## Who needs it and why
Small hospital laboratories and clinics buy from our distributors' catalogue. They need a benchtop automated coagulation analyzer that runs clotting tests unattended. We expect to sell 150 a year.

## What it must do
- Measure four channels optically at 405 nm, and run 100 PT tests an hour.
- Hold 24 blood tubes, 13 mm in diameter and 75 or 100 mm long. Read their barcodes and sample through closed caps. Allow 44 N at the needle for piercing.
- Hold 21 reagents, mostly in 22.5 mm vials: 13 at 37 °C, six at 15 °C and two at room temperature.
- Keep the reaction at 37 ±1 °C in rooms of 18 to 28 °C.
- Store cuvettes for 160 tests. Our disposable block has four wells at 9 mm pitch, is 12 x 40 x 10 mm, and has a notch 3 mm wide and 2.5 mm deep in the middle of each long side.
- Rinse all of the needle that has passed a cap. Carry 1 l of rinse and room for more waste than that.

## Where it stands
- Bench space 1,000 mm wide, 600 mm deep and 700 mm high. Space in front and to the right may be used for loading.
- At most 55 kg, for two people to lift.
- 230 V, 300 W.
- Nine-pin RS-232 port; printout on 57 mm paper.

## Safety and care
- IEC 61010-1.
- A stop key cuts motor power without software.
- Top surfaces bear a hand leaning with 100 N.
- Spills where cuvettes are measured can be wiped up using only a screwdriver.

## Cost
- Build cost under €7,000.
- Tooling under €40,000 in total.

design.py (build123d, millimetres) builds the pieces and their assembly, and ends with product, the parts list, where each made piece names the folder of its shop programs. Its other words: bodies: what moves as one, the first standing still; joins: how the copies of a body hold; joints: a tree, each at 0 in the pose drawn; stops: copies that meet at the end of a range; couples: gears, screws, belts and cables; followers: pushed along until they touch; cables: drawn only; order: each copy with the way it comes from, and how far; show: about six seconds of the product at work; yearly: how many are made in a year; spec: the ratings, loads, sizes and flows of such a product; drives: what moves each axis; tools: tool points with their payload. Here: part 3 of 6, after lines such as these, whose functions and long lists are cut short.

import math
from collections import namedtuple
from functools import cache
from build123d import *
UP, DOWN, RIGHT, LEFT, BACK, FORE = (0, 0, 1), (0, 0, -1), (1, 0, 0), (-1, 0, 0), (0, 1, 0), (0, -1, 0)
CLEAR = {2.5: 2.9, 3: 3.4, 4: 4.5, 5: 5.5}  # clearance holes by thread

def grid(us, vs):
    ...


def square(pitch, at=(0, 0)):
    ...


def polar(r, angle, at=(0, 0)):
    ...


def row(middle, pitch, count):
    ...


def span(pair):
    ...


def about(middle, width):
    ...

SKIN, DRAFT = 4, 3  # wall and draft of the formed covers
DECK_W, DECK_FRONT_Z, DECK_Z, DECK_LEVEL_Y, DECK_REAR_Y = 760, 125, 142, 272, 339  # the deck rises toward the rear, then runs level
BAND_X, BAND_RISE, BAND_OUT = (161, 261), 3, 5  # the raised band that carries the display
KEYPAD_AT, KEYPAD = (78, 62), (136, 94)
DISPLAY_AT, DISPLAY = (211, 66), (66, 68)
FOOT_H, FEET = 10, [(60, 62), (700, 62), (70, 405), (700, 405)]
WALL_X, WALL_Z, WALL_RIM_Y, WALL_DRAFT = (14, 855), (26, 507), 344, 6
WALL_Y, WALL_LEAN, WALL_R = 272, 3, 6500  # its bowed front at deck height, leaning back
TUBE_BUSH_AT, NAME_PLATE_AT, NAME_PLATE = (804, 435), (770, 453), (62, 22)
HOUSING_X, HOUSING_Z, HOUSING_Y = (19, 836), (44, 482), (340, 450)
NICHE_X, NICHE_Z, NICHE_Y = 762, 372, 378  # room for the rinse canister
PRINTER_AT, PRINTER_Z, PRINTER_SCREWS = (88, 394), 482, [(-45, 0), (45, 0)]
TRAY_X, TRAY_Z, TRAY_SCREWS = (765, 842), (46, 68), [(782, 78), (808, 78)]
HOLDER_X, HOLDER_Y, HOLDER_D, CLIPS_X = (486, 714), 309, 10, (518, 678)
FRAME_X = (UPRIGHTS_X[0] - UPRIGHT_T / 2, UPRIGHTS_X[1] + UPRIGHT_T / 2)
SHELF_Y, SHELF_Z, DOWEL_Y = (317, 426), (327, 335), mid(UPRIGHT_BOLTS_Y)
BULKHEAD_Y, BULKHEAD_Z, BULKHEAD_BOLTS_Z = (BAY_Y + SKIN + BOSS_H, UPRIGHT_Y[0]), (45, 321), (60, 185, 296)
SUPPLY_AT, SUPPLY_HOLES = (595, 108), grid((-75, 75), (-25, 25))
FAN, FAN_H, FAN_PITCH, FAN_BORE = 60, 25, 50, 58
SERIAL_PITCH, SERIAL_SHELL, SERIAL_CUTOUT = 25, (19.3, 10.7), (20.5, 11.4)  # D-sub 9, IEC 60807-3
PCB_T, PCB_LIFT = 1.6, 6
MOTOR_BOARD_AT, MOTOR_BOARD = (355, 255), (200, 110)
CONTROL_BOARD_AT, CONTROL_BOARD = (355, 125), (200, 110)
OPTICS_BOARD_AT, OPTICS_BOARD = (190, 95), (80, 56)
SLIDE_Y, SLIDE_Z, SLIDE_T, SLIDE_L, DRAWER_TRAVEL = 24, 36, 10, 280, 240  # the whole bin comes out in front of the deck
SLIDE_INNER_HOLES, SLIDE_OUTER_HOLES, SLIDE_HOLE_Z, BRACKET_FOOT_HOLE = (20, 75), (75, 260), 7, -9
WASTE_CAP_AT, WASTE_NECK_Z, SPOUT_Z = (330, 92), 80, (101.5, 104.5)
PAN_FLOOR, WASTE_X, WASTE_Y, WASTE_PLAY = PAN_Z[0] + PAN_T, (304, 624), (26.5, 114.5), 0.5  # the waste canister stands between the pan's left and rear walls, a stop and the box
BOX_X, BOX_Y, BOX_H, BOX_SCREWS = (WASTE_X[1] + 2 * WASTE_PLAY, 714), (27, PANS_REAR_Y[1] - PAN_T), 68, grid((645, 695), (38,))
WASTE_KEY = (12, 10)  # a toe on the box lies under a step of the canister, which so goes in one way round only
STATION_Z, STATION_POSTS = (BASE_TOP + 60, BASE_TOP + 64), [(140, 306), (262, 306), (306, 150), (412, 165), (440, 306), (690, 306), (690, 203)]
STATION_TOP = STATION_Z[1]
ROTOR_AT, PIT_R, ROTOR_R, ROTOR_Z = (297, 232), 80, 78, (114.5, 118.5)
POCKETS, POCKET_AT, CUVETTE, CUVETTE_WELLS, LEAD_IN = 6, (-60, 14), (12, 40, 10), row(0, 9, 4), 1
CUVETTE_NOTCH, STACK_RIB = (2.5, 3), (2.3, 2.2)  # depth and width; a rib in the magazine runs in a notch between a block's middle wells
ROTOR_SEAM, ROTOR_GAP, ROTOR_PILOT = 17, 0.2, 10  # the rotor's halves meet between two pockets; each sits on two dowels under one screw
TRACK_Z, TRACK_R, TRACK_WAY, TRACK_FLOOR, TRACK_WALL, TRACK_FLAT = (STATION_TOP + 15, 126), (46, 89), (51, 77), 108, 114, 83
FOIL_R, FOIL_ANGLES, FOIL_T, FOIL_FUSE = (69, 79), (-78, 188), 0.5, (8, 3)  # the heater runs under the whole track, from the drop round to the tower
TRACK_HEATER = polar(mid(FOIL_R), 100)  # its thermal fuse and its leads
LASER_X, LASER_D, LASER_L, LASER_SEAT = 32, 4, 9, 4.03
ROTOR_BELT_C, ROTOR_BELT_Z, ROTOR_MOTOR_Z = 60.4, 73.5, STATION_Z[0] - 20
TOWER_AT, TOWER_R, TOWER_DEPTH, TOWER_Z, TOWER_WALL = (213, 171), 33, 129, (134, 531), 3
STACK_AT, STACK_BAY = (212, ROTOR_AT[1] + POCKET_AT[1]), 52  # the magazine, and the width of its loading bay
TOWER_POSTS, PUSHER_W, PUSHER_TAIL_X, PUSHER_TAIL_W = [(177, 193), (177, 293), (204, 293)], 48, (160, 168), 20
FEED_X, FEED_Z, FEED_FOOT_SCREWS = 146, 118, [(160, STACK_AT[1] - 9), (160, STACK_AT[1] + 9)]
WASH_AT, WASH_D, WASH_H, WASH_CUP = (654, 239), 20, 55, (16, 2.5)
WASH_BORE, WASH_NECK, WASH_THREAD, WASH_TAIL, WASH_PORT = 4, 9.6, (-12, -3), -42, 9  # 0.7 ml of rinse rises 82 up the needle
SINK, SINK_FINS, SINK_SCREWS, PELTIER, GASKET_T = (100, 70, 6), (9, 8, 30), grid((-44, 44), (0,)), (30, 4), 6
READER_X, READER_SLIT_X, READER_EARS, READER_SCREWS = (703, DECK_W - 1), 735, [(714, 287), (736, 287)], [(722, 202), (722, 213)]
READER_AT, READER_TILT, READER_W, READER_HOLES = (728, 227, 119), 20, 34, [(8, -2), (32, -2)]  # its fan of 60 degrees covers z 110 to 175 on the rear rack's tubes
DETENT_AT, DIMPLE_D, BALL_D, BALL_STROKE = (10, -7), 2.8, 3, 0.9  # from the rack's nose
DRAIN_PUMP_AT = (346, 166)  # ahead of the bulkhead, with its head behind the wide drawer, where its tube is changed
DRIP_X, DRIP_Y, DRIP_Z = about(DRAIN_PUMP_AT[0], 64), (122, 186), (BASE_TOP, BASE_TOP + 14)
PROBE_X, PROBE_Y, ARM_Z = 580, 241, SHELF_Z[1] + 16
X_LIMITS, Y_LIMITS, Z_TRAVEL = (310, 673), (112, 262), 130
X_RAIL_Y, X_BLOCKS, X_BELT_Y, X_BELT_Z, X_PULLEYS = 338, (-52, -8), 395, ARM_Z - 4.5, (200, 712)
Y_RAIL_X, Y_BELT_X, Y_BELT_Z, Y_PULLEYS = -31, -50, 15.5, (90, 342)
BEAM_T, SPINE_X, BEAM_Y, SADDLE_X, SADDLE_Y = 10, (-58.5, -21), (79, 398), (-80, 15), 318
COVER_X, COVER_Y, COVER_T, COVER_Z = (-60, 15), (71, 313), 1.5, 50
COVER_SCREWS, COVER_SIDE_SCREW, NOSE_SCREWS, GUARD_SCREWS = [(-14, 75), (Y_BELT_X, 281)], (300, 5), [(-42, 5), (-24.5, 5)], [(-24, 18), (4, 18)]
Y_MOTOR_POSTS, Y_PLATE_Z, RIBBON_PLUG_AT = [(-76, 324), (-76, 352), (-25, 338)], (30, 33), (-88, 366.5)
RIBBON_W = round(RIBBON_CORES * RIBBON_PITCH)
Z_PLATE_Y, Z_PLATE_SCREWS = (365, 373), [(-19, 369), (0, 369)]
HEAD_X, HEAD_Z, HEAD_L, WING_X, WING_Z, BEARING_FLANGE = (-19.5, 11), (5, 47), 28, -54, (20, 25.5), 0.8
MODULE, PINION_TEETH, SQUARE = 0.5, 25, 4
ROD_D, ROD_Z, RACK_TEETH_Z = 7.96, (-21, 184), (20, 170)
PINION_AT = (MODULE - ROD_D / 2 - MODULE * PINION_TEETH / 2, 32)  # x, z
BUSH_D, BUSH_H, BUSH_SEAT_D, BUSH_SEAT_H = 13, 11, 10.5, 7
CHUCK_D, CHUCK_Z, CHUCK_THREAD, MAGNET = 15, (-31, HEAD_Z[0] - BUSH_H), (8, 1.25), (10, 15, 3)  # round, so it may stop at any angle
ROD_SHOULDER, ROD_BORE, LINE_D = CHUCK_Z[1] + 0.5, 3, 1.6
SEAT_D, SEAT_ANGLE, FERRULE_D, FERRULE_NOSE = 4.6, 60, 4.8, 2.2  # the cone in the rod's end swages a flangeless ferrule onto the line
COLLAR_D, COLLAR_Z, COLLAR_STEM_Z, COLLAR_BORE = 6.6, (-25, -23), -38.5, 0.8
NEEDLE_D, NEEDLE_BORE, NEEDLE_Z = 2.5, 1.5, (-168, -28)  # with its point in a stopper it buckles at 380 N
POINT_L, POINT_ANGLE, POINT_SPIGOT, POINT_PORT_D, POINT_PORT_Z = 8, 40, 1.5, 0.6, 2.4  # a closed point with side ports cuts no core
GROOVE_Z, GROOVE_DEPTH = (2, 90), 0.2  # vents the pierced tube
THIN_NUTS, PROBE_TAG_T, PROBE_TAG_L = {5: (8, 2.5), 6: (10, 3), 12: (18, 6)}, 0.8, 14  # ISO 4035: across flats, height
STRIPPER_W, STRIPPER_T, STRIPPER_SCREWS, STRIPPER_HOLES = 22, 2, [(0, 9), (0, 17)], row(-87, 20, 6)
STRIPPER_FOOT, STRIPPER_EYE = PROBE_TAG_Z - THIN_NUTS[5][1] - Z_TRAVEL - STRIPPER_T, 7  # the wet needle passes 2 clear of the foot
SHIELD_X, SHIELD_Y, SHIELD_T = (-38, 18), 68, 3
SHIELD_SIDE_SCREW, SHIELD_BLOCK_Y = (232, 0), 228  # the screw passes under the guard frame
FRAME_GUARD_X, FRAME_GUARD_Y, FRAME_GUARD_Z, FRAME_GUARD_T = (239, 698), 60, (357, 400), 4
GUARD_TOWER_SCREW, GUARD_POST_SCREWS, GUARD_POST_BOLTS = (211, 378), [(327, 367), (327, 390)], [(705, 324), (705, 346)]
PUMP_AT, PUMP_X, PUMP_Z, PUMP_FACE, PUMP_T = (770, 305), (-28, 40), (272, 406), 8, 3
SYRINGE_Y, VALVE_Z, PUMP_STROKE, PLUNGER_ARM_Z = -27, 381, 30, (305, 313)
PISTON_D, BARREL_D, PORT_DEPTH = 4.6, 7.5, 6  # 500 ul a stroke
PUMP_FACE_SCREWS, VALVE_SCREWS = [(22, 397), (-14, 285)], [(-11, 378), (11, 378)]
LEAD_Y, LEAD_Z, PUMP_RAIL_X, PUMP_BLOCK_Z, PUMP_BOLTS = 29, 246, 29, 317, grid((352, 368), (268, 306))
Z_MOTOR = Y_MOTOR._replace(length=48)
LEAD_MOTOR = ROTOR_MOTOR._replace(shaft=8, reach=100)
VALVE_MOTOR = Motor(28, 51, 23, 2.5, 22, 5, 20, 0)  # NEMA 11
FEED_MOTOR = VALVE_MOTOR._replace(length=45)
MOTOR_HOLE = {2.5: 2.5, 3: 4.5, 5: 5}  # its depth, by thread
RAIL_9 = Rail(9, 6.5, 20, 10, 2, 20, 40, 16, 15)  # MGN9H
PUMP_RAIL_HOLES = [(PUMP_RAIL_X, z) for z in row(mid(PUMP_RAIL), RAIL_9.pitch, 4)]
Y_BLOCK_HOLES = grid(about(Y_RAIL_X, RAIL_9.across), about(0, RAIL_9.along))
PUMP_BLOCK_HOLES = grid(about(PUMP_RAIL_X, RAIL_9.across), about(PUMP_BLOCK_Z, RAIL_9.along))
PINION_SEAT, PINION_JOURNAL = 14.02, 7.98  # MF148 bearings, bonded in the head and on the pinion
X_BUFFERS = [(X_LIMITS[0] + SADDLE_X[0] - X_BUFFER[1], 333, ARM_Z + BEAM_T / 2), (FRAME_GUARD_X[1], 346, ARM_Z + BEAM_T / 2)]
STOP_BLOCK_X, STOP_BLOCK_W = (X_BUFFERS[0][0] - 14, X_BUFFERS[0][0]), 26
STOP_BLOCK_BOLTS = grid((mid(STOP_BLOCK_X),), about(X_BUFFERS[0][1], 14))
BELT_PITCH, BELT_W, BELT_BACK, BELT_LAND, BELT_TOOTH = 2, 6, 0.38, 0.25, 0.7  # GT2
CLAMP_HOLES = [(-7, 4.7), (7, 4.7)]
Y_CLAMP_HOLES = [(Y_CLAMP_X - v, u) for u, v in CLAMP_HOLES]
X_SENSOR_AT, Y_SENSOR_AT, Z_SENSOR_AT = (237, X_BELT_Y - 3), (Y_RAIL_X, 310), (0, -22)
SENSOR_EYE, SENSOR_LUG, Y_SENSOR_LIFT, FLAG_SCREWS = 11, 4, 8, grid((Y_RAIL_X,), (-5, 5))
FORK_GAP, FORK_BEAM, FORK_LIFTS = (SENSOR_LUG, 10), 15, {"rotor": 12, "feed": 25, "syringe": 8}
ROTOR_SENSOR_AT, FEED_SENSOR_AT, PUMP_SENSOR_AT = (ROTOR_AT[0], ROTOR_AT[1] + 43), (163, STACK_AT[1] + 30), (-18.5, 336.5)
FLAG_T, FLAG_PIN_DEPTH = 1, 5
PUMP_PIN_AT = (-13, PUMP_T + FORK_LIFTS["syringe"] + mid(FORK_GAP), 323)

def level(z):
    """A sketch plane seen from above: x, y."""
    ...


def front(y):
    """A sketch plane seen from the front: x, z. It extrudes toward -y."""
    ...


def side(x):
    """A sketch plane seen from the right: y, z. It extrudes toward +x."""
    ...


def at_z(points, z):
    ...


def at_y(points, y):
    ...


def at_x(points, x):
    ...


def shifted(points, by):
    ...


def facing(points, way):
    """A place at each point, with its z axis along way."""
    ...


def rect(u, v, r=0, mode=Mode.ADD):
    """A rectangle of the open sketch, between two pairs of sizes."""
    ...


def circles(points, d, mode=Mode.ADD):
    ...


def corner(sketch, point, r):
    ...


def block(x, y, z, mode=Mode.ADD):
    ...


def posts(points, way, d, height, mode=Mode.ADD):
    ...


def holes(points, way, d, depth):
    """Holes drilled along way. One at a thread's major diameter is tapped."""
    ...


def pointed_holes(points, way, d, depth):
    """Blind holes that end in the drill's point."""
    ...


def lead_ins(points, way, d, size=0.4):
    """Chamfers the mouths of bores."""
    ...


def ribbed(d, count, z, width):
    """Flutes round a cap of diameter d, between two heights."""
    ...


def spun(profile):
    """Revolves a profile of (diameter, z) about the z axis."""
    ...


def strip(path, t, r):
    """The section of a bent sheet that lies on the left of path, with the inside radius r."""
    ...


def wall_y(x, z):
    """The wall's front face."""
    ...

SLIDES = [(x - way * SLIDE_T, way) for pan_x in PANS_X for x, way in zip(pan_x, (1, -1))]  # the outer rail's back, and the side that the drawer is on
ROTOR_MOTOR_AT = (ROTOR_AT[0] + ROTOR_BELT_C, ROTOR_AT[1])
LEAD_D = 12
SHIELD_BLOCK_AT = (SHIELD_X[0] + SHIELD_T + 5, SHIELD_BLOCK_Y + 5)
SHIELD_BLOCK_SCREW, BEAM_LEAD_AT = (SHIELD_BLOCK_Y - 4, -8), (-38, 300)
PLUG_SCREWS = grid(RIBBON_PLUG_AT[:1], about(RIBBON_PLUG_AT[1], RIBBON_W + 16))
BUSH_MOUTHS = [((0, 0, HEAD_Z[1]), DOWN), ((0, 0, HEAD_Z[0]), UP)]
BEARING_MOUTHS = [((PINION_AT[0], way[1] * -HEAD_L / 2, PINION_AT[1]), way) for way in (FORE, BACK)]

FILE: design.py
def make_probe_head():
    with BuildPart() as head:
        with BuildSketch(front(0)):
            rect(HEAD_X, (WING_Z[0], HEAD_Z[1]))
            rect((WING_X, 0), WING_Z)
            circles([PINION_AT], PINION_SEAT, Mode.SUBTRACT)
        extrude(amount=HEAD_L / 2, both=True)
        with BuildSketch(level(HEAD_Z[0])):  # the stem lies in the stripper's channel
            RectangleRounded(STRIPPER_W - 2 * STRIPPER_T - 0.4, HEAD_L, STRIPPER_T + 0.2)
        extrude(amount=WING_Z[0] - HEAD_Z[0])
        holes([(0, 0, HEAD_Z[0])], UP, BUSH_SEAT_D, span(HEAD_Z))
        for d, mouths in ((BUSH_SEAT_D, BUSH_MOUTHS), (PINION_SEAT, BEARING_MOUTHS)):
            for point, way in mouths:
                lead_ins([point], way, d)
        holes(at_z(Y_BLOCK_HOLES + Y_CLAMP_HOLES, WING_Z[1]), DOWN, CLEAR[3], span(WING_Z))
        holes(at_y(STRIPPER_SCREWS, HEAD_L / 2), FORE, 3, 7.6)
        holes(at_z(FLAG_SCREWS, WING_Z[1]), DOWN, 3, span(WING_Z))
    return head.part


def make_guide_bush():
    with BuildPart() as bush:
        spun([(8, -BUSH_SEAT_H), (BUSH_SEAT_D - 0.6, -BUSH_SEAT_H), (BUSH_SEAT_D + 0.03, 0.6 - BUSH_SEAT_H), (BUSH_SEAT_D + 0.03, 0), (BUSH_D, 0), (BUSH_D, BUSH_H - 0.5), (BUSH_D - 1, BUSH_H), (8, BUSH_H)])
    return bush.part


BACKLASH, SQUARE_BORE, PINION_L = 0.04, SQUARE + 0.06, HEAD_L + 2 * BEARING_FLANGE


def make_pinion():
    r, pressure = MODULE * PINION_TEETH / 2, math.radians(20)
    base, root, tip = r * math.cos(pressure), r - 1.25 * MODULE, r + MODULE

    def half_tooth(radius):
        a = math.acos(min(base / radius, 1))
        return math.degrees((math.pi * MODULE / 2 - BACKLASH) / (2 * r) + math.tan(pressure) - pressure - math.tan(a) + a)

    with BuildSketch() as tooth:
        with BuildLine():
            for way in (1, -1):
                ThreePointArc(*[polar(v, way * half_tooth(v)) for v in (base, r, tip)])
                Line(polar(base, way * half_tooth(base)), polar(root - 0.2, way * (half_tooth(base) + 1.4)))
            Line(*[polar(tip, way * half_tooth(tip)) for way in (1, -1)])
            Line(*[polar(root - 0.2, way * (half_tooth(base) + 1.4)) for way in (1, -1)])
        make_face()
    with BuildPart() as pinion:
        end, seat, d = PINION_L / 2, PINION_L / 2 - 4, PINION_JOURNAL
        spun([(0, -end), (7.4, -end), (d, 0.3 - end), (d, -seat), (9.4, -seat), (9.4, seat), (d, seat), (d, end - 0.3), (7.4, end), (0, end)])
        with BuildSketch():
            Circle(root)
            with PolarLocations(0, PINION_TEETH):
                add(tooth.sketch)
        extrude(amount=4, both=True)
        Box(SQUARE_BORE, SQUARE_BORE, PINION_L, mode=Mode.SUBTRACT)  # slides on the square shaft
    return pinion.part


RACK_PITCH = math.pi * MODULE
RACK_GAPS = [z for k in range(-20, 120) if RACK_TEETH_Z[0] < (z := PINION_AT[1] + k * RACK_PITCH) < RACK_TEETH_Z[1]]
ROD_RELIEF = (6.2, 3)  # diameter and width


def on_seat(d):
    """The point of the ferrule's cone that has the diameter d."""
    return d, ROD_Z[0] + (SEAT_D - d) / 2 / math.tan(math.radians(SEAT_ANGLE / 2))


def make_z_rod():
    line, slope, half = MODULE - ROD_D / 2, math.tan(math.radians(20)), RACK_PITCH / 4 + BACKLASH / 2
    d, neck, relief = CHUCK_THREAD[0], ROD_RELIEF[0], ROD_SHOULDER - ROD_RELIEF[1]
    with BuildPart() as rod:
        spun([on_seat(ROD_BORE), on_seat(SEAT_D), (d - 1.4, ROD_Z[0]), (d, ROD_Z[0] + 0.7), (d, relief), (neck, relief), (neck, ROD_SHOULDER), (ROD_D, ROD_SHOULDER), (ROD_D, ROD_Z[1] - 0.5), (ROD_D - 1, ROD_Z[1]), (ROD_BORE, ROD_Z[1])])
        with BuildSketch(front(0)):
            with Locations(*[(line, z) for z in RACK_GAPS]):
                deep = 1.25 * MODULE
                Polygon((-deep, -half - deep * slope), (deep, deep * slope - half), (deep, half - deep * slope), (-deep, half + deep * slope), align=None)
        extrude(amount=ROD_D, both=True, mode=Mode.SUBTRACT)
    return rod.part


SHAFT_Y = (BEAM_Y[0] - 4, Z_PLATE_Y[1] - Z_MOTOR.reach - 2)
SHAFT_ENDS, SHAFT_CONE = (6, 12), 3


def make_square_shaft():  # a cone leads its square into the pinion
    length, d = span(SHAFT_Y), 3.98
    front_end, rear_end = SHAFT_ENDS[0], length - SHAFT_ENDS[1]
    with BuildPart() as shaft:
        spun([(0, 0), (d - 0.6, 0), (d, 0.3), (d, front_end), (d + 2, front_end), (d + 2, rear_end - SHAFT_CONE), (d, rear_end), (d, length - 0.3), (d - 0.6, length), (0, length)])
        block(about(0, SQUARE), about(0, SQUARE), (0, length), Mode.INTERSECT)
    return shaft.part


MAGNET_Z, PORT_Z, PORT_CORE, STEM_HOLE = CHUCK_Z[1] - MAGNET[2] - 0.5, COLLAR_Z[0] + 2.5, 6.8, 5.1


def make_needle_chuck():
    d, neck = CHUCK_THREAD[0], MAGNET[0] + 0.1
    with BuildPart() as chuck:  # a union nut: it draws the collar up against the ferrule, and insulates the needle from the rod
        spun([(STEM_HOLE, CHUCK_Z[0]), (CHUCK_D - 2, CHUCK_Z[0]), (CHUCK_D, CHUCK_Z[0] + 1), (CHUCK_D, MAGNET_Z), (neck, MAGNET_Z), (neck, CHUCK_Z[1] - 0.3), (neck - 0.6, CHUCK_Z[1]),
              (d, CHUCK_Z[1]), (d, PORT_Z), (PORT_CORE, PORT_Z), (PORT_CORE, COLLAR_Z[0]), (STEM_HOLE, COLLAR_Z[0])])
    return chuck.part


TUBE_L = span(NEEDLE_Z) - POINT_L


def make_needle():  # a dose of 100 ul fills 57 of it; five strokes to and fro in the vial first warm that length, and the dose leaves it at over 34 C
    r, half = NEEDLE_D / 2, GROOVE_DEPTH + 0.1
    with BuildPart() as needle:
        spun([(NEEDLE_BORE, 0), (NEEDLE_D, 0), (NEEDLE_D, TUBE_L), (NEEDLE_BORE, TUBE_L)])
        with BuildSketch(level(GROOVE_Z[0])):
            Polygon((r - GROOVE_DEPTH, 0), (r + 0.1, -half), (r + 0.1, half), align=None)
        extrude(amount=span(GROOVE_Z), mode=Mode.SUBTRACT)
        lead_ins(at_x(grid((0,), GROOVE_Z), r + 0.1), LEFT, 0, half)
    return needle.part


POINT_CONE, POINT_FLOOR = NEEDLE_D / 2 / math.tan(math.radians(POINT_ANGLE / 2)), POINT_PORT_Z - 0.2


def make_needle_point():
    spigot, top = NEEDLE_BORE - 0.04, POINT_L + POINT_SPIGOT
    with BuildPart() as point:
        spun([(0, 0), (NEEDLE_D, POINT_CONE), (NEEDLE_D, POINT_L), (spigot, POINT_L), (spigot, top), (0, top)])
        pointed_holes([(0, 0, top)], DOWN, COLLAR_BORE, top - POINT_FLOOR)
        holes([(0, -NEEDLE_D / 2, POINT_PORT_Z)], BACK, POINT_PORT_D, NEEDLE_D)
    return point.part


def make_needle_collar():  # the ferrule seals on its head; the nut on its M5 stem passes the piercing force to the chuck
    socket = NEEDLE_D + 0.1
    with BuildPart() as collar:
        spun([(socket, COLLAR_STEM_Z), (4, COLLAR_STEM_Z), (5, COLLAR_STEM_Z + 0.5), (5, COLLAR_Z[0]), (COLLAR_D, COLLAR_Z[0]), (COLLAR_D, COLLAR_Z[1]), (COLLAR_BORE, COLLAR_Z[1]), (COLLAR_BORE, NEEDLE_Z[1]), (socket, NEEDLE_Z[1])])
    return collar.part


def make_stripper():
    t = STRIPPER_T
    y, w, foot, heel = HEAD_L / 2 + t, STRIPPER_W / 2, STRIPPER_FOOT, STRIPPER_FOOT + 2 * t + 4
    with BuildPart() as stripper:  # a channel right up past its screws
        extrude(level(heel) * strip([(w, y - 10), (w, y), (-w, y), (-w, y - 10)], t, t), amount=WING_Z[0] - 0.5 - heel)
        extrude(side(0) * strip([(-9, foot), (y, foot), (y, STRIPPER_SCREWS[1][1] + 5)], t, t), amount=w - 2 * t - 0.5, both=True)
        holes(at_y(grid((0,), STRIPPER_HOLES), y), FORE, 10, t)
        holes(at_y(STRIPPER_SCREWS + [Z_SENSOR_AT], y), FORE, CLEAR[3], t)
        holes([(0, 0, foot)], UP, STRIPPER_EYE, t)  # the foot keeps the pierced tube down
    return stripper.part


def make_y_flag():  # covers the home sensor 5 before the rear buffer
    with BuildPart() as flag:
        with BuildSketch():
            rect(about(Y_RAIL_X, 8), (-10, Y_SENSOR_AT[1] - SENSOR_EYE - Y_LIMITS[1] + 5), 1)
            circles(FLAG_SCREWS, CLEAR[3], Mode.SUBTRACT)
        extrude(amount=FLAG_T)
    return flag.part


def make_belt_clamp():  # its slot opens upward, and is shut by the piece that it is screwed to
    back, land, floor = 0.1 - BELT_BACK, BELT_LAND + BELT_TOOTH, -7.6
    with BuildPart() as clamp:
        block((-12, 12), (-3, 8), (-9, 0))
        with BuildSketch(level(floor)):  # twelve teeth take the pull
            rect((-12, 12), (back, land))
            with Locations(*grid(row(0, BELT_PITCH, 12), (BELT_LAND,))):
                Polygon((-0.3, 0), (0.3, 0), (0.8, BELT_TOOTH), (-0.8, BELT_TOOTH), align=None, mode=Mode.SUBTRACT)
        extrude(amount=-floor, mode=Mode.SUBTRACT)
        with BuildSketch(side(0)):  # leads the belt in
            Polygon((back, floor + BELT_W + 0.2), (land, floor + BELT_W + 0.2), (land + 0.7, 0), (back - 0.7, 0), align=None)
        extrude(amount=12, both=True, mode=Mode.SUBTRACT)
        holes(at_z(CLAMP_HOLES, 0), DOWN, 2.3, 9)
    return clamp.part

def make_probe_shield():
    (x0, x1), y, bottom, knee, shoulder = SHIELD_X, SHIELD_Y, 134 - ARM_Z, 182 - ARM_Z, 241 - ARM_Z
    with BuildPart() as shield:
        extrude(level(bottom) * strip([(x0, 290), (x0, y), (x1, y), (x1, 290)], SHIELD_T, SHIELD_T), amount=COVER_Z - bottom)
        with BuildSketch(side(x0)):
            Polygon((y + 10, bottom), (300, bottom), (300, knee), (112, knee), (112, bottom + 3), align=None)
            rect((243, 300), (shoulder, COVER_Z))
        extrude(amount=span(SHIELD_X), mode=Mode.SUBTRACT)
        block((x0, x0 + 3 * SHIELD_T), (y, 300), (-0.5, COVER_Z), Mode.SUBTRACT)  # passes under the beam
        holes(at_y(GUARD_SCREWS, y), BACK, CLEAR[3], SHIELD_T)
        holes(at_x([SHIELD_SIDE_SCREW], x1), LEFT, CLEAR[3], SHIELD_T)
        holes(at_x([SHIELD_BLOCK_SCREW], x0), RIGHT, CLEAR[3], SHIELD_T)
    return shield.part


def make_shield_block():
    x = SHIELD_X[0] + SHIELD_T
    with BuildPart() as lug:
        block((x, x + 10), about(SHIELD_BLOCK_Y, 20), (-15, 0))
        holes(at_z([SHIELD_BLOCK_AT], 0), DOWN, CLEAR[3], 15)
        holes(at_x([SHIELD_BLOCK_SCREW], x), RIGHT, 3, 10)
    return lug.part


def make_guard_frame():
    (x0, x1), y = FRAME_GUARD_X, FRAME_GUARD_Y
    with BuildPart() as frame:
        extrude(level(FRAME_GUARD_Z[0]) * strip([(x0, GUARD_TOWER_SCREW[0] + 6), (x0, y), (x1, y), (x1, GUARD_POST_SCREWS[0][0] + 8)], FRAME_GUARD_T, 4), amount=span(FRAME_GUARD_Z))
        holes(at_x([GUARD_TOWER_SCREW], x0), RIGHT, 4, FRAME_GUARD_T)
        holes(at_x(GUARD_POST_SCREWS, x1), LEFT, CLEAR[4], FRAME_GUARD_T)
    return frame.part


def make_guard_post():
    x = FRAME_GUARD_X[1]
    with BuildPart() as post:
        block((x, x + 14), (SHELF_Y[0] + 1, GUARD_POST_BOLTS[1][1] + 7), (SHELF_Z[1], FRAME_GUARD_Z[1]))
        holes(at_x(GUARD_POST_SCREWS, x) + X_BUFFERS[1:], RIGHT, 4, 14)
        holes(at_z(GUARD_POST_BOLTS, SHELF_Z[1]), UP, 5, 13)
    return post.part


def make_stop_block():  # carries the left X buffer
    _, y, z = X_BUFFERS[0]
    with BuildPart() as stop:
        block(STOP_BLOCK_X, about(y, STOP_BLOCK_W), (SHELF_Z[1], z + 7))
        holes(X_BUFFERS[:1], LEFT, 4, span(STOP_BLOCK_X))
        holes(at_z(STOP_BLOCK_BOLTS, SHELF_Z[1]), UP, 5, 13)
    return stop.part


# ---- Syringe pump
PUMP_SLOT = ((-4.5, 4.5), (PLUNGER_ARM_Z[0] - PUMP_STROKE, PLUNGER_ARM_Z[1]))
CARRIAGE_Y, CARRIAGE_Z = (PUMP_T + RAIL_9.top, PUMP_T + RAIL_9.top + 7.5), (PLUNGER_ARM_Z[0], PUMP_BLOCK_Z + 12)
NUT_SCREWS = [(-8, LEAD_Y), (8, LEAD_Y)]


def make_pump_face():
    with BuildPart() as face:
        with BuildSketch(front(0)):
            rect(PUMP_X, PUMP_Z, 4)
            rect(*PUMP_SLOT, 1.5, Mode.SUBTRACT)
            circles([(0, VALVE_Z)], 12, Mode.SUBTRACT)
            circles(PUMP_FACE_SCREWS, CLEAR[3], Mode.SUBTRACT)
            circles(VALVE_SCREWS, 2.5, Mode.SUBTRACT)
        extrude(amount=PUMP_FACE)
        with BuildSketch(front(-PUMP_FACE)):
            rect((29, 36), (PUMP_Z[0] + 2, PUMP_Z[1] - 2), 3)
            rect((8, 22), (306, 359), 3)
            rect((-22, -8), (318, 359), 3)
        extrude(amount=4)
        holes(at_y(square(VALVE_MOTOR.pitch, (0, VALVE_Z)) + PUMP_RAIL_HOLES + [PUMP_SENSOR_AT], 0), FORE, 5.5, 3.5)  # room for screws
    return face.part


def make_pump_frame():
    left, t = FRAME_X[1] - PUMP_AT[0], PUMP_T
    with BuildPart() as frame:
        block((left + 2 * t + 1, PUMP_X[1] + 2), (0, t), (LEAD_Z + 2 * t + 1, PUMP_Z[1]))
        extrude(level(LEAD_Z + 10) * strip([(left, 70), (left, 0), (0, 0)], t, t), amount=68)
        extrude(side(0) * strip([(0, PUMP_Z[0]), (0, LEAD_Z), (LEAD_Y + 22, LEAD_Z)], t, t), amount=23, both=True)
        with BuildSketch(front(t)):
            rect((-6, 6), (PUMP_SLOT[1][0] - 2, PUMP_SLOT[1][1] + 2), 2)
            circles([(0, VALVE_Z)], VALVE_MOTOR.pilot + 0.2)  # NEMA 11
            circles(square(VALVE_MOTOR.pitch, (0, VALVE_Z)), CLEAR[2.5])
            circles(PUMP_FACE_SCREWS + PUMP_RAIL_HOLES + [PUMP_SENSOR_AT], 3)
        extrude(amount=t, mode=Mode.SUBTRACT)
        holes([(0, LEAD_Y, LEAD_Z)], UP, LEAD_MOTOR.pilot + 0.2, t)  # NEMA 17
        holes(at_z(square(LEAD_MOTOR.pitch, (0, LEAD_Y)), LEAD_Z), UP, CLEAR[3], t)
        holes(at_x(shifted(PUMP_BOLTS, (-PUMP_AT[1], 0)), left), RIGHT, CLEAR[4], t)
    return frame.part


def make_pump_carriage():
    y, back = CARRIAGE_Y
    with BuildPart() as carriage:
        with BuildSketch(level(CARRIAGE_Z[0])) as plan:
            rect((-13, PUMP_RAIL_X + 12), CARRIAGE_Y)
            rect((-13, 13), (y, LEAD_Y + 12))
            corner(plan, (13, back), 5)
            circles([(0, LEAD_Y)], 10.4, Mode.SUBTRACT)
        extrude(amount=span(CARRIAGE_Z))
        with BuildSketch(level(CARRIAGE_Z[0])) as arm:
            rect((-3, 3), (SYRINGE_Y - 4, y))
            rect((-13, 13), (y, y + 4))
            for x in (-3, 3):
                corner(arm, (x, y), 5)
            circles([(0, SYRINGE_Y)], CLEAR[2.5], Mode.SUBTRACT)
        extrude(amount=span(PLUNGER_ARM_Z))
        holes([(LEAD_MOTOR.pitch / 2 - 0.5, y - 1, CARRIAGE_Z[0])], UP, 8.6, span(CARRIAGE_Z))  # a driver reaches the motor's screw through this notch
        holes(at_z(NUT_SCREWS, CARRIAGE_Z[1]), DOWN, 3, 9)
        holes(at_y(PUMP_BLOCK_HOLES, y), BACK, CLEAR[3], back - y)
        pointed_holes([PUMP_PIN_AT], RIGHT, 3.98, FLAG_PIN_DEPTH + 1)
    return carriage.part


# ---- Bought parts and units, modelled to their outside sizes
SCREW_HEADS = {"ISO4762": {2.5: (4.5, 2.5), 3: (5.5, 3), 4: (7, 4), 5: (8.5, 5)}, "ISO7380": {3: (5.7, 1.65), 4: (7.6, 2.2)}, "TAPPING": {2.9: (5.5, 2.4)}}
PITCH = {2.5: 0.45, 3: 0.5, 4: 0.7, 5: 0.8, 6: 1}


@cache
def make_screw(name):
    standard, size = name.split()
    d, length = map(float, size.lstrip("M").split("x"))
    with BuildPart() as screw:
        if standard == "ISO10642":
            top, head = 0, [(d, -0.62 * d), (2.24 * d, 0)]
        elif standard == "ISO4026":
            top, head = 0, [(d, 0)]
        else:
            across, top = SCREW_HEADS[standard][d]
            crown = [(across, 0.9 * top), (0.92 * across, top)] if standard == "ISO4762" else [(across, 0.2 * top), (0.8 * across, 0.7 * top), (0.5 * across, top)]
            head = [(d, 0), (across, 0), *crown]
        spun([(0, -length), (0.76 * d, -length), (d, 0.12 * d - length), *head, (0, top)])
        with BuildSketch(level(top)):
            RegularPolygon((0.38 if standard == "ISO4762" else 0.22) * d, 6, major_radius=False)
        extrude(amount=-0.35 * d, mode=Mode.SUBTRACT)
    return screw.part


def hexagon(across, height, z=0):
    with BuildSketch(level(z)) as outline:
        RegularPolygon(across / 2, 6, major_radius=False)
    extrude(outline.sketch, amount=height)


def make_nut(d, insert=0, thin=False):
    """insert: the height of a lock nut's nylon ring."""
    across, height = (THIN_NUTS if thin else {3: (5.5, 2.4), 4: (7, 3.2), 5: (8, 4.7)})[d]
    with BuildPart() as nut:
        hexagon(across, height)
        if insert:
            posts([(0, 0, height)], UP, across - 0.5, insert)
        holes([(0, 0, 0)], UP, d, height + insert)
    return nut.part


def make_ring(bore, d, height):
    with BuildPart() as ring:
        spun([(bore, 0), (d, 0), (d, height), (bore, height)])
    return ring.part


def make_pin(d, length):
    with BuildPart() as pin:
        spun([(0, 0), (d - 0.6, 0), (d, 0.4), (d, length - 0.4), (d - 0.6, length), (0, length)])
    return pin.part


STUD = {3: 5, 4: 6}


def make_standoff(d, length):
    with BuildPart() as standoff:
        hexagon({3: 5.5, 4: 7}[d], length)
        posts([(0, 0, 0)], DOWN, d, STUD[d])
        holes([(0, 0, length)], DOWN, d, min(length - 0.8, 3 * d))
    return standoff.part


def make_clinch_nut():
    with BuildPart() as nut:
        spun([(3, -0.9), (4.2, -0.9), (4.2, 0), (6.3, 0), (6.3, 1.5), (3, 1.5)])
    return nut.part


def make_foot():
    with BuildPart() as foot:
        spun([(4.5, 0), (4.5, -4), (9, -4), (9, -FOOT_H), (17, -FOOT_H), (20, 0)])
    return foot.part


def make_buffer(d, height):
    with BuildPart() as buffer:
        spun([(0, -6), (4, -6), (4, 0), (d, 0), (d, height), (0, height)])
    return buffer.part


def make_flanged_ring():
    with BuildPart() as ring:
        spun([(10.5, 0), (15.6, 0), (15.6, BEARING_FLANGE), (14, BEARING_FLANGE), (14, 4), (10.5, 4)])
    return ring.part


BALL_Z = DIMPLE_D / 2 - BALL_D / math.sqrt(2)  # its centre, seated in the rack's dimple
BALL_RANGE = (-BALL_D / 2 - BALL_Z - 0.1, BALL_STROKE - BALL_D / 2 - BALL_Z)


def make_ball_plunger():
    floor = BALL_Z - BALL_D / 2 + BALL_RANGE[0] - 0.2
    with BuildPart() as case:
        spun([(0, -12), (5, -12), (5, -0.5), (4, 0), (BALL_D + 0.04, 0), (BALL_D + 0.04, floor), (0, floor)])
        block(about(0, 0.8), about(0, 5), (-12, -11), Mode.SUBTRACT)
    return case.part


def make_ball():
    with BuildPart() as ball:
        Sphere(BALL_D / 2)
    return ball.part


def make_motor(m, nose=0):
    """A stepper's case. Its face lies on z = 0, its plug at -y; nose: the guide of a linear actuator's rod."""
    with BuildPart() as case:
        block(about(0, m.side), about(0, m.side), (-m.length, 0))
        chamfer(case.edges().filter_by(Axis.Z), m.side / 11)
        posts([(0, 0, 0)], UP, m.pilot, 1.6 if m.thread == 5 else 2)
        if m.encoder:
            posts([(0, 0, -m.length)], DOWN, 30, m.encoder)
        if nose:
            posts([(0, 0, 0)], UP, 12, nose)
        block((-6, 6), (-m.side / 2 - 4, 0), (1 - m.length, 8 - m.length))
        holes([(0, 0, -28 if nose else -8)], UP, m.shaft + 0.2, 50)
        holes(at_z(square(m.pitch), 0), DOWN, m.thread + 0.1 * (m.thread == 5), MOTOR_HOLE[m.thread])
        if m.thread == 5:  # room for screw heads behind the flange
            with Locations(*at_z(square(m.pitch + 4), -5)):
                Box(14, 14, m.length, align=(Align.CENTER, Align.CENTER, Align.MAX), mode=Mode.SUBTRACT)
    return case.part


def make_motor_shaft(m, flat=15):
    with BuildPart() as shaft:
        spun([(0, -7.8), (m.shaft, -7.8), (m.shaft, m.reach - 0.3), (m.shaft - 0.6, m.reach), (0, m.reach)])
        if flat:
            block((m.shaft / 2 - 0.5, m.shaft), (-5, 5), (m.reach - flat, m.reach), Mode.SUBTRACT)
    return shaft.part


FEED_NOSE = PUSHER_TAIL_X[0] - FEED_X


def make_feed_rod():
    with BuildPart() as rod:
        posts([(0, 0, FEED_NOSE)], DOWN, FEED_MOTOR.shaft, 40)
        holes([(0, 0, FEED_NOSE)], DOWN, 3, 8)
    return rod.part


def make_lead_nut():
    with BuildPart() as nut:
        spun([(8, -11.5), (10.2, -11.5), (10.2, 0), (22, 0), (22, 3.5), (8, 3.5)])
        holes(at_z([polar(8, a) for a in (0, 90, 180, 270)], 0), UP, 3.5, 3.5)
    return nut.part


def rail_section(rail, play=0):
    w, h = rail.w / 2 + play, rail.h
    half = [(w, -play), (w, 0.45 * h), (w - 0.8, 0.58 * h), (w - 0.8, 0.68 * h), (w, 0.8 * h), (w, h + play)]
    with BuildSketch(Plane.YZ) as section:
        Polygon(*half, *[(-u, v) for u, v in half[::-1]], align=None)
    return section.sketch


def make_rail(rail, length, count):
    with BuildPart() as bar:
        extrude(rail_section(rail), amount=length / 2, both=True)
        for d, depth in ((3.5, rail.h), (6, 3.5 if rail.h < 8 else 4.5)):
            holes(at_z(grid(row(0, rail.pitch, count), (0,)), rail.h), DOWN, d, depth)
    return bar.part


def make_rail_block(rail):
    with BuildPart() as carriage:
        block(about(0, rail.block_l - 12), about(0, rail.block_w), (rail.gap, rail.top))
        block(about(0, rail.block_l), about(0, rail.block_w - 1), (rail.gap, rail.top - 0.5))
        extrude(rail_section(rail, 0.1), amount=rail.block_l, both=True, mode=Mode.SUBTRACT)
        holes(at_z(grid(about(0, rail.along), about(0, rail.across)), rail.top), DOWN, 3, rail.gap / 2 + 2)
    return carriage.part


def toothed(teeth, z):
    """Seven millimetres of GT2 teeth between two flanges, about the height z."""
    r = teeth / math.pi - BELT_LAND
    with BuildSketch(level(z)) as wheel:
        Circle(r)
        with PolarLocations(r - 0.1, teeth):
            Circle(0.65, mode=Mode.SUBTRACT)
    extrude(wheel.sketch, amount=3.5, both=True)
    for way in (UP, DOWN):
        posts([(0, 0, z + 3.5 * way[2])], way, round(2 * r + 3.7), 1)


def make_pulley(teeth, bore, hub_d, hub):
    with BuildPart() as pulley:
        posts([(0, 0, 0)], UP, hub_d, hub)
        toothed(teeth, hub + 4.5)
        holes([(0, 0, 0)], UP, bore, hub + 9)
        holes([(0, 0, hub / 2)], RIGHT, 3, hub_d)
    return pulley.part


def make_idler(teeth, bore):
    with BuildPart() as idler:
        toothed(teeth, 0)
        holes([(0, 0, -5)], UP, bore + 2.6, 10)
    return idler.part


def make_idler_sleeve(bore, rise):
    with BuildPart() as sleeve:
        spun([(bore + 0.1, -rise), (bore + 5, -rise), (bore + 5, -4.6), (bore + 2.5, -4.6), (bore + 2.5, 4.6), (bore + 4, 4.6), (bore + 4, 5), (bore + 0.1, 5)])
    return sleeve.part


def make_belt(teeth_1, teeth_2, centres):
    """A GT2 belt round a pulley at the origin and one at x = centres."""
    r1, r2 = teeth_1 / math.pi, teeth_2 / math.pi
    a = math.asin((r1 - r2) / centres)
    run, wrap = centres * math.cos(a), r2 * (math.pi - 2 * a)
    length = 2 * run + wrap + r1 * (math.pi + 2 * a)

    def point(s, h):
        if s < run:
            return (r1 + h) * math.sin(a) + s * math.cos(a), (r1 + h) * math.cos(a) - s * math.sin(a)
        if s < run + wrap:
            return polar(r2 + h, math.degrees(math.pi / 2 - a - (s - run) / r2), (centres, 0))
        if (s := s - run - wrap) < run:
            return centres + (r2 + h) * math.sin(a) - s * math.cos(a), -(r2 + h) * math.cos(a) - s * math.sin(a)
        return polar(r1 + h, math.degrees(a - math.pi / 2 - (s - run) / r1))

    count = round(length / BELT_PITCH)
    tooth = [(0.34, 0), (0.86, BELT_TOOTH), (1.14, BELT_TOOTH), (1.66, 0)]
    inside = [(*point(k * length / count + u, -BELT_LAND - depth), 0) for k in range(count) for u, depth in tooth]
    top_1, top_2 = point(0, BELT_BACK), point(run, BELT_BACK)
    with BuildPart() as belt:
        with BuildLine() as back:
            Line(top_1, top_2)
            ThreePointArc(top_2, (centres + r2 + BELT_BACK, 0), (top_2[0], -top_2[1]))
            Line((top_2[0], -top_2[1]), (top_1[0], -top_1[1]))
            ThreePointArc((top_1[0], -top_1[1]), (-r1 - BELT_BACK, 0), top_1)
        extrude(level(-BELT_W / 2) * Face(back.wire(), [Wire.make_polygon(inside)]), amount=BELT_W, dir=UP, clean=False)
    return belt.part


def make_coupling():
    with BuildPart() as coupling:
        spun([(Z_MOTOR.shaft, -10), (14, -10), (14, 10), (4, 10), (4, 1), (3, 1), (3, -1), (Z_MOTOR.shaft, -1)])
        holes([(0, 0, -6), (0, 0, 6)], RIGHT, 3, 7)
    return coupling.part


def make_outer_slide():
    with BuildPart() as rail:
        block((0, 8), (0, SLIDE_L), (-13.5, 13.5))
        block((1.5, 8), (0, SLIDE_L - 2), (-12, 12), Mode.SUBTRACT)
        block((1.5, 4), (0, 2), (-3, 3))  # the stop
        holes(at_x(grid(SLIDE_OUTER_HOLES, (-SLIDE_HOLE_Z, SLIDE_HOLE_Z)), 0), RIGHT, 3, 1.5)
    return rail.part


def make_inner_slide():
    with BuildPart() as rail:
        block((5, SLIDE_T), (0, SLIDE_L - 2), (-11.9, 11.9))
        block((5, SLIDE_T - 2.5), (0, SLIDE_L - 2), (-9, 9), Mode.SUBTRACT)
        block((2, SLIDE_T), (DRAWER_TRAVEL + 2, DRAWER_TRAVEL + 6), (-3, 3))
        holes(at_x(grid(SLIDE_INNER_HOLES, (0,)), SLIDE_T), LEFT, 3, 2.5)
    return rail.part


def make_home_sensor():
    with BuildPart() as sensor:
        block((-4, 16), (-4, 4), (0, 4))
        block(about(SENSOR_EYE, 10), (-4, 4), (0, 5.5))
        holes([(0, 0, 0)], UP, 3.2, 4)
    return sensor.part


def make_fork_sensor():
    with BuildPart() as sensor:
        block((-4, FORK_BEAM + 3), (-4, 4), (0, SENSOR_LUG))
        block((4, FORK_BEAM + 3), (-4, 4), (0, FORK_GAP[1] + 3))
        block((FORK_BEAM - 6, FORK_BEAM + 3), (-4, 4), FORK_GAP, Mode.SUBTRACT)
        holes([(0, 0, 0)], UP, 3.2, SENSOR_LUG)
    return sensor.part


def make_laser():
    with BuildPart() as laser:
        spun([(0, -1), (LASER_D + 1, -1), (LASER_D + 1, 0), (LASER_D, 0), (LASER_D, LASER_L - 0.3), (LASER_D - 0.6, LASER_L), (0, LASER_L)])
    return laser.part


def make_foil_heater():
    with BuildPart() as foil:
        with BuildSketch(Plane.XZ.rotated((0, 0, FOIL_ANGLES[0]))) as section:
            rect(FOIL_R, (-FOIL_T, 0))
        revolve(section.sketch, Axis.Z, span(FOIL_ANGLES))
        posts(at_z([TRACK_HEATER], 0), DOWN, *FOIL_FUSE)
    return foil.part


def make_ferrule():
    nose = on_seat(FERRULE_NOSE)
    with BuildPart() as ferrule:
        spun([(LINE_D, COLLAR_Z[1]), (FERRULE_D, COLLAR_Z[1]), on_seat(FERRULE_D), nose, (LINE_D, nose[1])])
    return ferrule.part


def make_level_sensor():
    with BuildPart() as sensor:
        block((-4, 8), (-4, 4), (0, 4))
        block((6, 26), (-10, 10), (0, 6.5))
        holes([(0, 0, 0)], UP, 3.2, 4)
    return sensor.part


def make_fan():
    with BuildPart() as fan:
        with BuildSketch():
            RectangleRounded(FAN, FAN, 4)
            Circle(FAN / 2 - 1.5, mode=Mode.SUBTRACT)
            circles(square(FAN_PITCH), 4.3, Mode.SUBTRACT)
        extrude(amount=FAN_H)
        posts([(0, 0, 0)], UP, 31, FAN_H - 3)
        with PolarLocations(21, 3):
            Box(17, 3, 3, align=(Align.CENTER, Align.CENTER, Align.MIN))
        with Locations(*[Rot(0, 0, 360 * k / 7) * Location((20.5, 0, 13), (45, 0, 0)) for k in range(7)]):
            Box(13, 15, 1)
    return fan.part


def make_supply():
    with BuildPart() as supply:
        block(about(0, 215), about(0, 115), (0, 30))
        block((-107.5, -90.5), about(0, 112), (14, 30), Mode.SUBTRACT)
        holes(at_z(grid((-99,), row(0, 9.5, 9)), 14), DOWN, 7, 1.5)  # terminals
        holes([(-40, 0, 30)], DOWN, 58, 1)  # its fan
        holes(at_z(SUPPLY_HOLES, 0), UP, 4, 5)
    return supply.part


def make_inlet_boot():
    with BuildPart() as boot:
        with BuildSketch(level(-6)):
            RectangleRounded(30, 50, 3.5)
        extrude(amount=-28)
        with BuildSketch(level(-6)):
            RectangleRounded(25.8, 45.8, 1.5)
        extrude(amount=-26.5, mode=Mode.SUBTRACT)
        block((-5.5, 5.5), (-15, 20), (-34, -30), Mode.SUBTRACT)
    return boot.part


def make_board_support():
    with BuildPart() as support:
        spun([(0, 0), (14, 0), (14, 1.5), (5, 1.5), (5, PCB_LIFT), (0, PCB_LIFT)])
    return support.part


def make_grommet():
    t = span(STATION_Z)
    with BuildPart() as grommet:
        bore, rim = LEAD_D - 2, LEAD_D + 2
        spun([(bore, -1.5), (rim, -1.5), (rim, 0), (LEAD_D, 0), (LEAD_D, t), (rim, t), (rim, t + 1.5), (bore, t + 1.5)])
    return grommet.part


def make_inlet():
    with BuildPart() as inlet:
        with BuildSketch():
            RectangleRounded(31, 51.5, 2)
            SlotOverall(50, 11)
            circles([(-20, 0), (20, 0)], CLEAR[3], Mode.SUBTRACT)
        extrude(amount=3)
        with BuildSketch():
            RectangleRounded(27.2, 47.2, 2)
        extrude(amount=-24)
        block((-12, 12), (-21.5, -5.5), (-14, 3), Mode.SUBTRACT)
        posts([(-7, -15.5, -14), (7, -15.5, -14), (0, -11.5, -14)], UP, 3, 13)
        block((-10, 10), (8, 20), (3, 6.5))  # the rocker
    return inlet.part


def make_serial_socket():
    with BuildPart() as socket:
        block(about(0, 31), about(0, 12.5), (0, 1))
        with BuildSketch():
            RectangleRounded(*SERIAL_SHELL, 2.5)
        extrude(amount=-4)
        block(about(0, 13), about(0, 5), (-10, 0))  # its solder cups
        with BuildSketch():
            RectangleRounded(16.3, 7.9, 2.5)
        extrude(amount=7)
        holes(at_z(grid(about(0, SERIAL_PITCH), (0,)), 0), UP, 3.2, 1)
    return socket.part


def make_jack_post():
    with BuildPart() as post:
        hexagon(4.75, 5)
        posts([(0, 0, 0)], DOWN, 3, 9)
        holes([(0, 0, 5)], DOWN, 2.84, 4)  # 4-40 UNC, for the plug's locking screw
    return post.part


TAG_Z = (0.5, 1.3)  # on its toothed washer


def make_earth_tag():
    with BuildPart() as tag:
        with BuildSketch(level(TAG_Z[0])):
            Circle(4)
            rect((-12, 0), (-2.5, 2.5))
            Circle(2.15, mode=Mode.SUBTRACT)
        extrude(amount=span(TAG_Z))
    return tag.part


def make_probe_tag():
    with BuildPart() as tag:
        with BuildSketch():
            Circle(5)
            rect((-2, 2), (-PROBE_TAG_L, 0))
            Circle(2.65, mode=Mode.SUBTRACT)
        extrude(amount=PROBE_TAG_T)
    return tag.part


def make_ribbon_plug():
    with BuildPart() as plug:
        block((-5, 5), about(0, RIBBON_W + 23), (0, 3))
        block((-5, 5), about(0, RIBBON_W + 8), (0, 13))
        holes(at_z(shifted(PLUG_SCREWS, (-RIBBON_PLUG_AT[0], -RIBBON_PLUG_AT[1])), 0), UP, 3.2, 3)
    return plug.part


def make_ribbon_clip():  # takes the pull of the moving loop
    with BuildPart() as clip:
        block(about(0, 16), about(0, RIBBON_W + 7), (0, 2.9))
        block(about(0, 16), about(0, RIBBON_W + 1), (0, 1.5), Mode.SUBTRACT)
    return clip.part


def make_printer():
    with BuildPart() as printer:
        block(about(0, 76), about(0, 76), (-40, 0))
        with BuildSketch():
            RectangleRounded(100, 82, 4)
            circles(PRINTER_SCREWS, 3.2, Mode.SUBTRACT)
        extrude(amount=2)
        with BuildSketch(side(0)):  # the lid over the 57 mm roll
            with Locations((0, -50)):
                Circle(62)
            rect((-40, 40), (2, 20), mode=Mode.INTERSECT)
        extrude(amount=36, both=True)
    return printer.part


KEYS = grid((-52, -30, -8), (33, 11, -11)) + [(-30, -33), (-8, -33), (14, 33), (36, 33)]
STOP_KEY = (57, 33)


def make_keypad():
    with BuildPart() as keypad:
        with BuildSketch():
            RectangleRounded(*KEYPAD, 1.5)
        extrude(amount=0.8)
        with BuildSketch(level(0.8)):  # embossed keys and the cursor cluster
            circles([(36, -12)], 48)
            circles([(36, -12)], 32, Mode.SUBTRACT)
            with Locations((36, -12)):
                for angle in (45, -45):
                    Rectangle(50, 3, angle, mode=Mode.SUBTRACT)
            circles([(36, -12)], 24)
            circles(KEYS, 15)
            circles([STOP_KEY], 11)
        extrude(amount=0.6)
    return keypad.part


def make_display():
    with BuildPart() as display:
        block(about(0, DISPLAY[0] + 12), about(0, DISPLAY[1] + 12), (-5, 0))
        with BuildSketch():
            RectangleRounded(*DISPLAY, 2.5)
        extrude(amount=SKIN + BAND_RISE - 0.2)
    return display.part


CANISTER_CAP_AT, CANISTER_Y, CANISTER_NECK_Y, CANISTER_WALL = (847, 320), (NICHE_Y + 8, HOUSING_Y[1]), 420, 1.5


def canister_body(w):
    x0, x1, z = TRAY_X[0] + 4, TRAY_X[1] - 4, TRAY_Z[0] + 4
    with BuildPart() as body:
        with BuildSketch(front(CANISTER_Y[1] - w)) as outline:
            Polygon((x0, z), (x1, z), (x1, 266), (881, 328), (866, 350), (x0, 352), align=None)
            fillet(outline.vertices(), 14)
            if w:
                offset(amount=-w)
        extrude(amount=span(CANISTER_Y) - 2 * w)
        fillet(body.edges().group_by(Axis.Y)[0] + body.edges().group_by(Axis.Y)[-1], 10 - w)
        block((x1 - 22 - w, 900), (0, CANISTER_NECK_Y + w), (262 - w, 400), Mode.SUBTRACT)
    return body.part


def make_canister():
    with BuildPart() as canister:
        add(canister_body(0))
        add(canister_body(CANISTER_WALL), mode=Mode.SUBTRACT)
        holes(at_y([CANISTER_CAP_AT], CANISTER_NECK_Y), BACK, 26, CANISTER_WALL)
    return canister.part


def make_canister_cap():
    with BuildPart() as cap:  # air gets in round the tube
        spun([(4, 0), (38, 0), (38, 13), (35, 15), (26, 15), (26, 13), (4, 13)])
        ribbed(38, 30, (2, 15), 2)
    return cap.part


WASTE_TOP, WASTE_DIMPLE_AT = 92, (495, 52)


def waste_body(w):
    with BuildPart() as body:
        block(*[(a + w, b - w) for a, b in (WASTE_X, WASTE_Y, (PAN_FLOOR, WASTE_TOP))])
        fillet(body.edges(), 8 - w)
        block((WASTE_X[1] - WASTE_KEY[0] - w, BOX_X[1]), (0, 200), (0, PAN_FLOOR + WASTE_KEY[1] + 1 + w), Mode.SUBTRACT)
        with BuildSketch(level(WASTE_NECK_Z - w)):
            rect((250, WASTE_CAP_AT[0] + 34 + w), (WASTE_CAP_AT[1] - 30 - w, 200), 20 + w)
            rect((250, WASTE_CAP_AT[0] + 100 + w), (WASTE_CAP_AT[1] - w, 200), 20 + w)
        extrude(amount=50, mode=Mode.SUBTRACT)
        holes(at_z([WASTE_DIMPLE_AT], WASTE_TOP), DOWN, 28 + 2 * w, 4 + w)
    return body.part


def make_waste_canister():
    with BuildPart() as canister:
        add(waste_body(0))
        add(waste_body(CANISTER_WALL), mode=Mode.SUBTRACT)
        holes(at_z([WASTE_CAP_AT], WASTE_NECK_Z), DOWN, 20, CANISTER_WALL)
    return canister.part


def make_waste_cap():
    with BuildPart() as cap:
        spun([(20, 0), (38, 0), (38, 13), (35, 15), (24, 15), (20, 11)])
        ribbed(38, 30, (2, 15), 2)
    return cap.part


def make_holder_clip():
    with BuildPart() as clip:
        block((-9, 9), (-8, 8), (0, 2))
        block((-9, 9), (-6.5, 6.5), (0, 10))
        holes([(-9, 0, 7)], RIGHT, HOLDER_D, 18)
    return clip.part


ELBOW_Z, ELBOW_REACH = 9, 16


def make_fitting():
    with BuildPart() as fitting:
        hexagon(10, 5)
        posts([(0, 0, 0)], DOWN, 6, 8)
        posts([(0, 0, 0)], UP, 8, ELBOW_Z + 3.5)
        posts([(0, 0, ELBOW_Z)], RIGHT, 3.4, ELBOW_REACH)
        posts([(ELBOW_REACH - 5, 0, ELBOW_Z)], RIGHT, 4.2, 2)
        holes([(0, 0, ELBOW_Z + 1.5)], DOWN, 2.4, ELBOW_Z + 10)
        holes([(0, 0, ELBOW_Z)], RIGHT, 2, ELBOW_REACH)
    return fitting.part


def make_drain_pump():
    with BuildPart() as pump:
        block((-29, 29), (-15, 15), (0, 2))
        block((-19, 19), (-40, -18), (0, 42))
        block((-15, 15), (-20, 15), (0, 8))
        posts([(0, -18, 22)], BACK, 30, 45)
        holes([(-24, 0, 0), (24, 0, 0)], UP, CLEAR[3], 2)
    return pump.part


def make_barcode_reader():
    with BuildPart() as reader:
        block(about(0, READER_W), (0, 40), (-19, 15))
        block(about(READER_SLIT_X - READER_AT[0], 16), (0, 1), (-11, 11), Mode.SUBTRACT)
        holes(at_x(READER_HOLES, -READER_W / 2), RIGHT, 3, 6)
    return reader.part


def make_peltier():
    with BuildPart() as cooler:
        block(about(0, PELTIER[0]), about(0, PELTIER[0]), (0, PELTIER[1]))
    return cooler.part


def make_temperature_probe():
    with BuildPart() as probe:
        hexagon(5.5, 3.5)
        posts([(0, 0, 0)], DOWN, 3, 4)
    return probe.part


def make_cuvette_block():
    with BuildPart() as cuvettes:
        with BuildSketch():
            RectangleRounded(*CUVETTE[:2], 2)
            for x in about(0, CUVETTE[0]):
                rect(about(x, 2 * CUVETTE_NOTCH[0]), about(0, CUVETTE_NOTCH[1]), mode=Mode.SUBTRACT)
        extrude(amount=CUVETTE[2])
        holes(at_z(grid((0,), CUVETTE_WELLS), CUVETTE[2]), DOWN, 7, CUVETTE[2] - 1)
    return cuvettes.part


VALVE_D, VALVE_L, PORT_ANGLE, PORT_REACH = 32, 27, 30, 25
PORTS = [polar(PORT_REACH, 90 + a, (0, VALVE_Z)) for a in (PORT_ANGLE, -PORT_ANGLE)]  # to the probe, from the rinse canister
BARREL_TOP = VALVE_Z - VALVE_D / 2


def make_valve():
    with BuildPart() as valve:
        posts([(0, -PUMP_FACE, VALVE_Z)], FORE, VALVE_D, VALVE_L)
        chamfer(valve.edges().group_by(Axis.Y)[0], 2)
        for a in (PORT_ANGLE, -PORT_ANGLE):  # 1/4-28 flat-bottom fittings
            with Locations(Location((0, SYRINGE_Y, VALVE_Z), (0, a, 0))):
                Cylinder(3, PORT_REACH, align=(Align.CENTER, Align.CENTER, Align.MIN))
            with BuildSketch(Plane(Location((0, SYRINGE_Y, VALVE_Z), (0, a, 0))).offset(PORT_REACH)):
                RegularPolygon(4, 6, major_radius=False)
            extrude(amount=-5)
            with Locations(Location((0, SYRINGE_Y, VALVE_Z), (0, a, 0))):
                Cylinder(0.8, PORT_REACH, align=(Align.CENTER, Align.CENTER, Align.MIN), mode=Mode.SUBTRACT)
        holes([(0, -PUMP_FACE, VALVE_Z)], FORE, 10.1, VALVE_L - 3)
        holes([(0, SYRINGE_Y, BARREL_TOP)], UP, 6.35, PORT_DEPTH)
        holes([(0, SYRINGE_Y, BARREL_TOP)], UP, 1.6, VALVE_D / 2)
        for d, depth in ((CLEAR[2.5], VALVE_L), (5, 3)):
            holes(at_y(VALVE_SCREWS, -PUMP_FACE - VALVE_L), BACK, d, depth)
    return valve.part


def make_valve_plug():
    with BuildPart() as plug:
        posts([(0, -PUMP_FACE, VALVE_Z)], FORE, 10, VALVE_L - 3.1)
        with BuildSketch(front(-PUMP_FACE)):
            circles([(0, VALVE_Z)], VALVE_MOTOR.shaft + 0.02)
            rect((VALVE_MOTOR.shaft / 2 - 0.49, 5), about(VALVE_Z, 8), mode=Mode.SUBTRACT)  # driven by the shaft's flat
        extrude(amount=VALVE_MOTOR.reach - PUMP_T - PUMP_FACE + 0.2, mode=Mode.SUBTRACT)
        for angle in (180, -PORT_ANGLE):  # joins the syringe to the probe
            with Locations(Location((0, SYRINGE_Y, VALVE_Z), (0, angle, 0))):
                Cylinder(0.8, 6, align=(Align.CENTER, Align.CENTER, Align.MIN), mode=Mode.SUBTRACT)
    return plug.part


def make_syringe_cap():
    with BuildPart() as cap:  # its stud seals on the port's flat bottom, its shoulder stays clear
        spun([(1.6, -9), (BARREL_D, -9), (BARREL_D, -12), (9, -12), (9, -8.5), (10, -8), (10, -0.5), (6.35, -0.5), (6.35, PORT_DEPTH), (1.6, PORT_DEPTH)])
        ribbed(10, 14, (-8.5, 0), 1.2)
    return cap.part


def make_plunger():
    with BuildPart() as plunger:
        spun([(0, 0), (6, 0), (6, 7), (4, 8), (4, 39), (PISTON_D, 39), (PISTON_D, 42), (0, 42)])
        holes([(0, 0, 0)], UP, 2.5, 5.5)
    return plunger.part


# ---- Where the groups stand
ARM = Pos(PROBE_X, 0, ARM_Z)
HEAD = ARM * Pos(0, PROBE_Y, 0)
PUMP = Pos(*PUMP_AT, 0)
ROTOR = Pos(*ROTOR_AT, 0)
DISC = ROTOR * Rot(0, 0, ROTOR_SEAM)
TOWER = Pos(*TOWER_AT, TOWER_Z[0])
RING = ROTOR * Pos(0, 0, TRACK_Z[0])
CLIP_TILT = Rot(WALL_DRAFT, 0, 0)
CLIP_Z = WALL_Z[1] - (WALL_RIM_Y - HOLDER_Y) * math.tan(math.radians(WALL_DRAFT))
HOLDER = Pos(HOLDER_X[0], HOLDER_Y, CLIP_Z) * CLIP_TILT * Pos(0, 0, 7) * Rot(0, 90, 0)
BUSH_Y = wall_y(*TUBE_BUSH_AT) - 0.5
WALL_TURN = (NAME_PLATE_AT[0] - DECK_W / 2) / WALL_R

NAME_PLATE_PLACE = Plane((NAME_PLATE_AT[0], wall_y(*NAME_PLATE_AT), NAME_PLATE_AT[1]), (1, WALL_TURN, 0), (WALL_TURN, -1, math.tan(math.radians(WALL_LEAN)))).location
DRAIN_PUMP = Pos(*DRAIN_PUMP_AT, DRIP_Z[1])
WASH_OUTLET = Plane((*WASH_AT, STATION_TOP + WASH_TAIL), FORE, DOWN).location
BOARD_Y = BULKHEAD_Y[1] + PCB_LIFT
BOARD_PLACES = {name: Plane((x, BOARD_Y, z), RIGHT, BACK).location for name, (x, z) in (("motor", MOTOR_BOARD_AT), ("control", CONTROL_BOARD_AT), ("optics", OPTICS_BOARD_AT))}
ALONG_Y, ON_PUMP = Rot(0, 0, 90), Plane((0, 0, 0), UP, BACK).location
COUPLING_Y = SHAFT_Y[1] + 1


def one(point, way):
    return facing([point], way)[0]


X_MOTOR_PLACE = Pos(X_PULLEYS[0], X_BELT_Y, SHELF_Z[0])
Y_MOTOR_PLACE = ARM * one((Y_BELT_X, Y_PULLEYS[1], Y_PLATE_Z[1]), DOWN)
Z_MOTOR_PLACE = ARM * one((PINION_AT[0], Z_PLATE_Y[1], PINION_AT[1]), FORE)
ROTOR_MOTOR_PLACE = Pos(*ROTOR_MOTOR_AT, ROTOR_MOTOR_Z)
FEED_PLACE = one((FEED_X, STACK_AT[1], FEED_Z), RIGHT)
LEAD_PLACE = PUMP * Pos(0, LEAD_Y, LEAD_Z)
VALVE_MOTOR_PLACE = PUMP * one((0, PUMP_T, VALVE_Z), FORE)
SLIDE_PLACES = [Location((x, SLIDE_Y, SLIDE_Z), (0, 90 - 90 * way, 0)) for x, way in SLIDES]
PINION_BEARINGS = [HEAD * one(point, way) * Pos(0, 0, -BEARING_FLANGE) for point, way in BEARING_MOUTHS[::-1]]
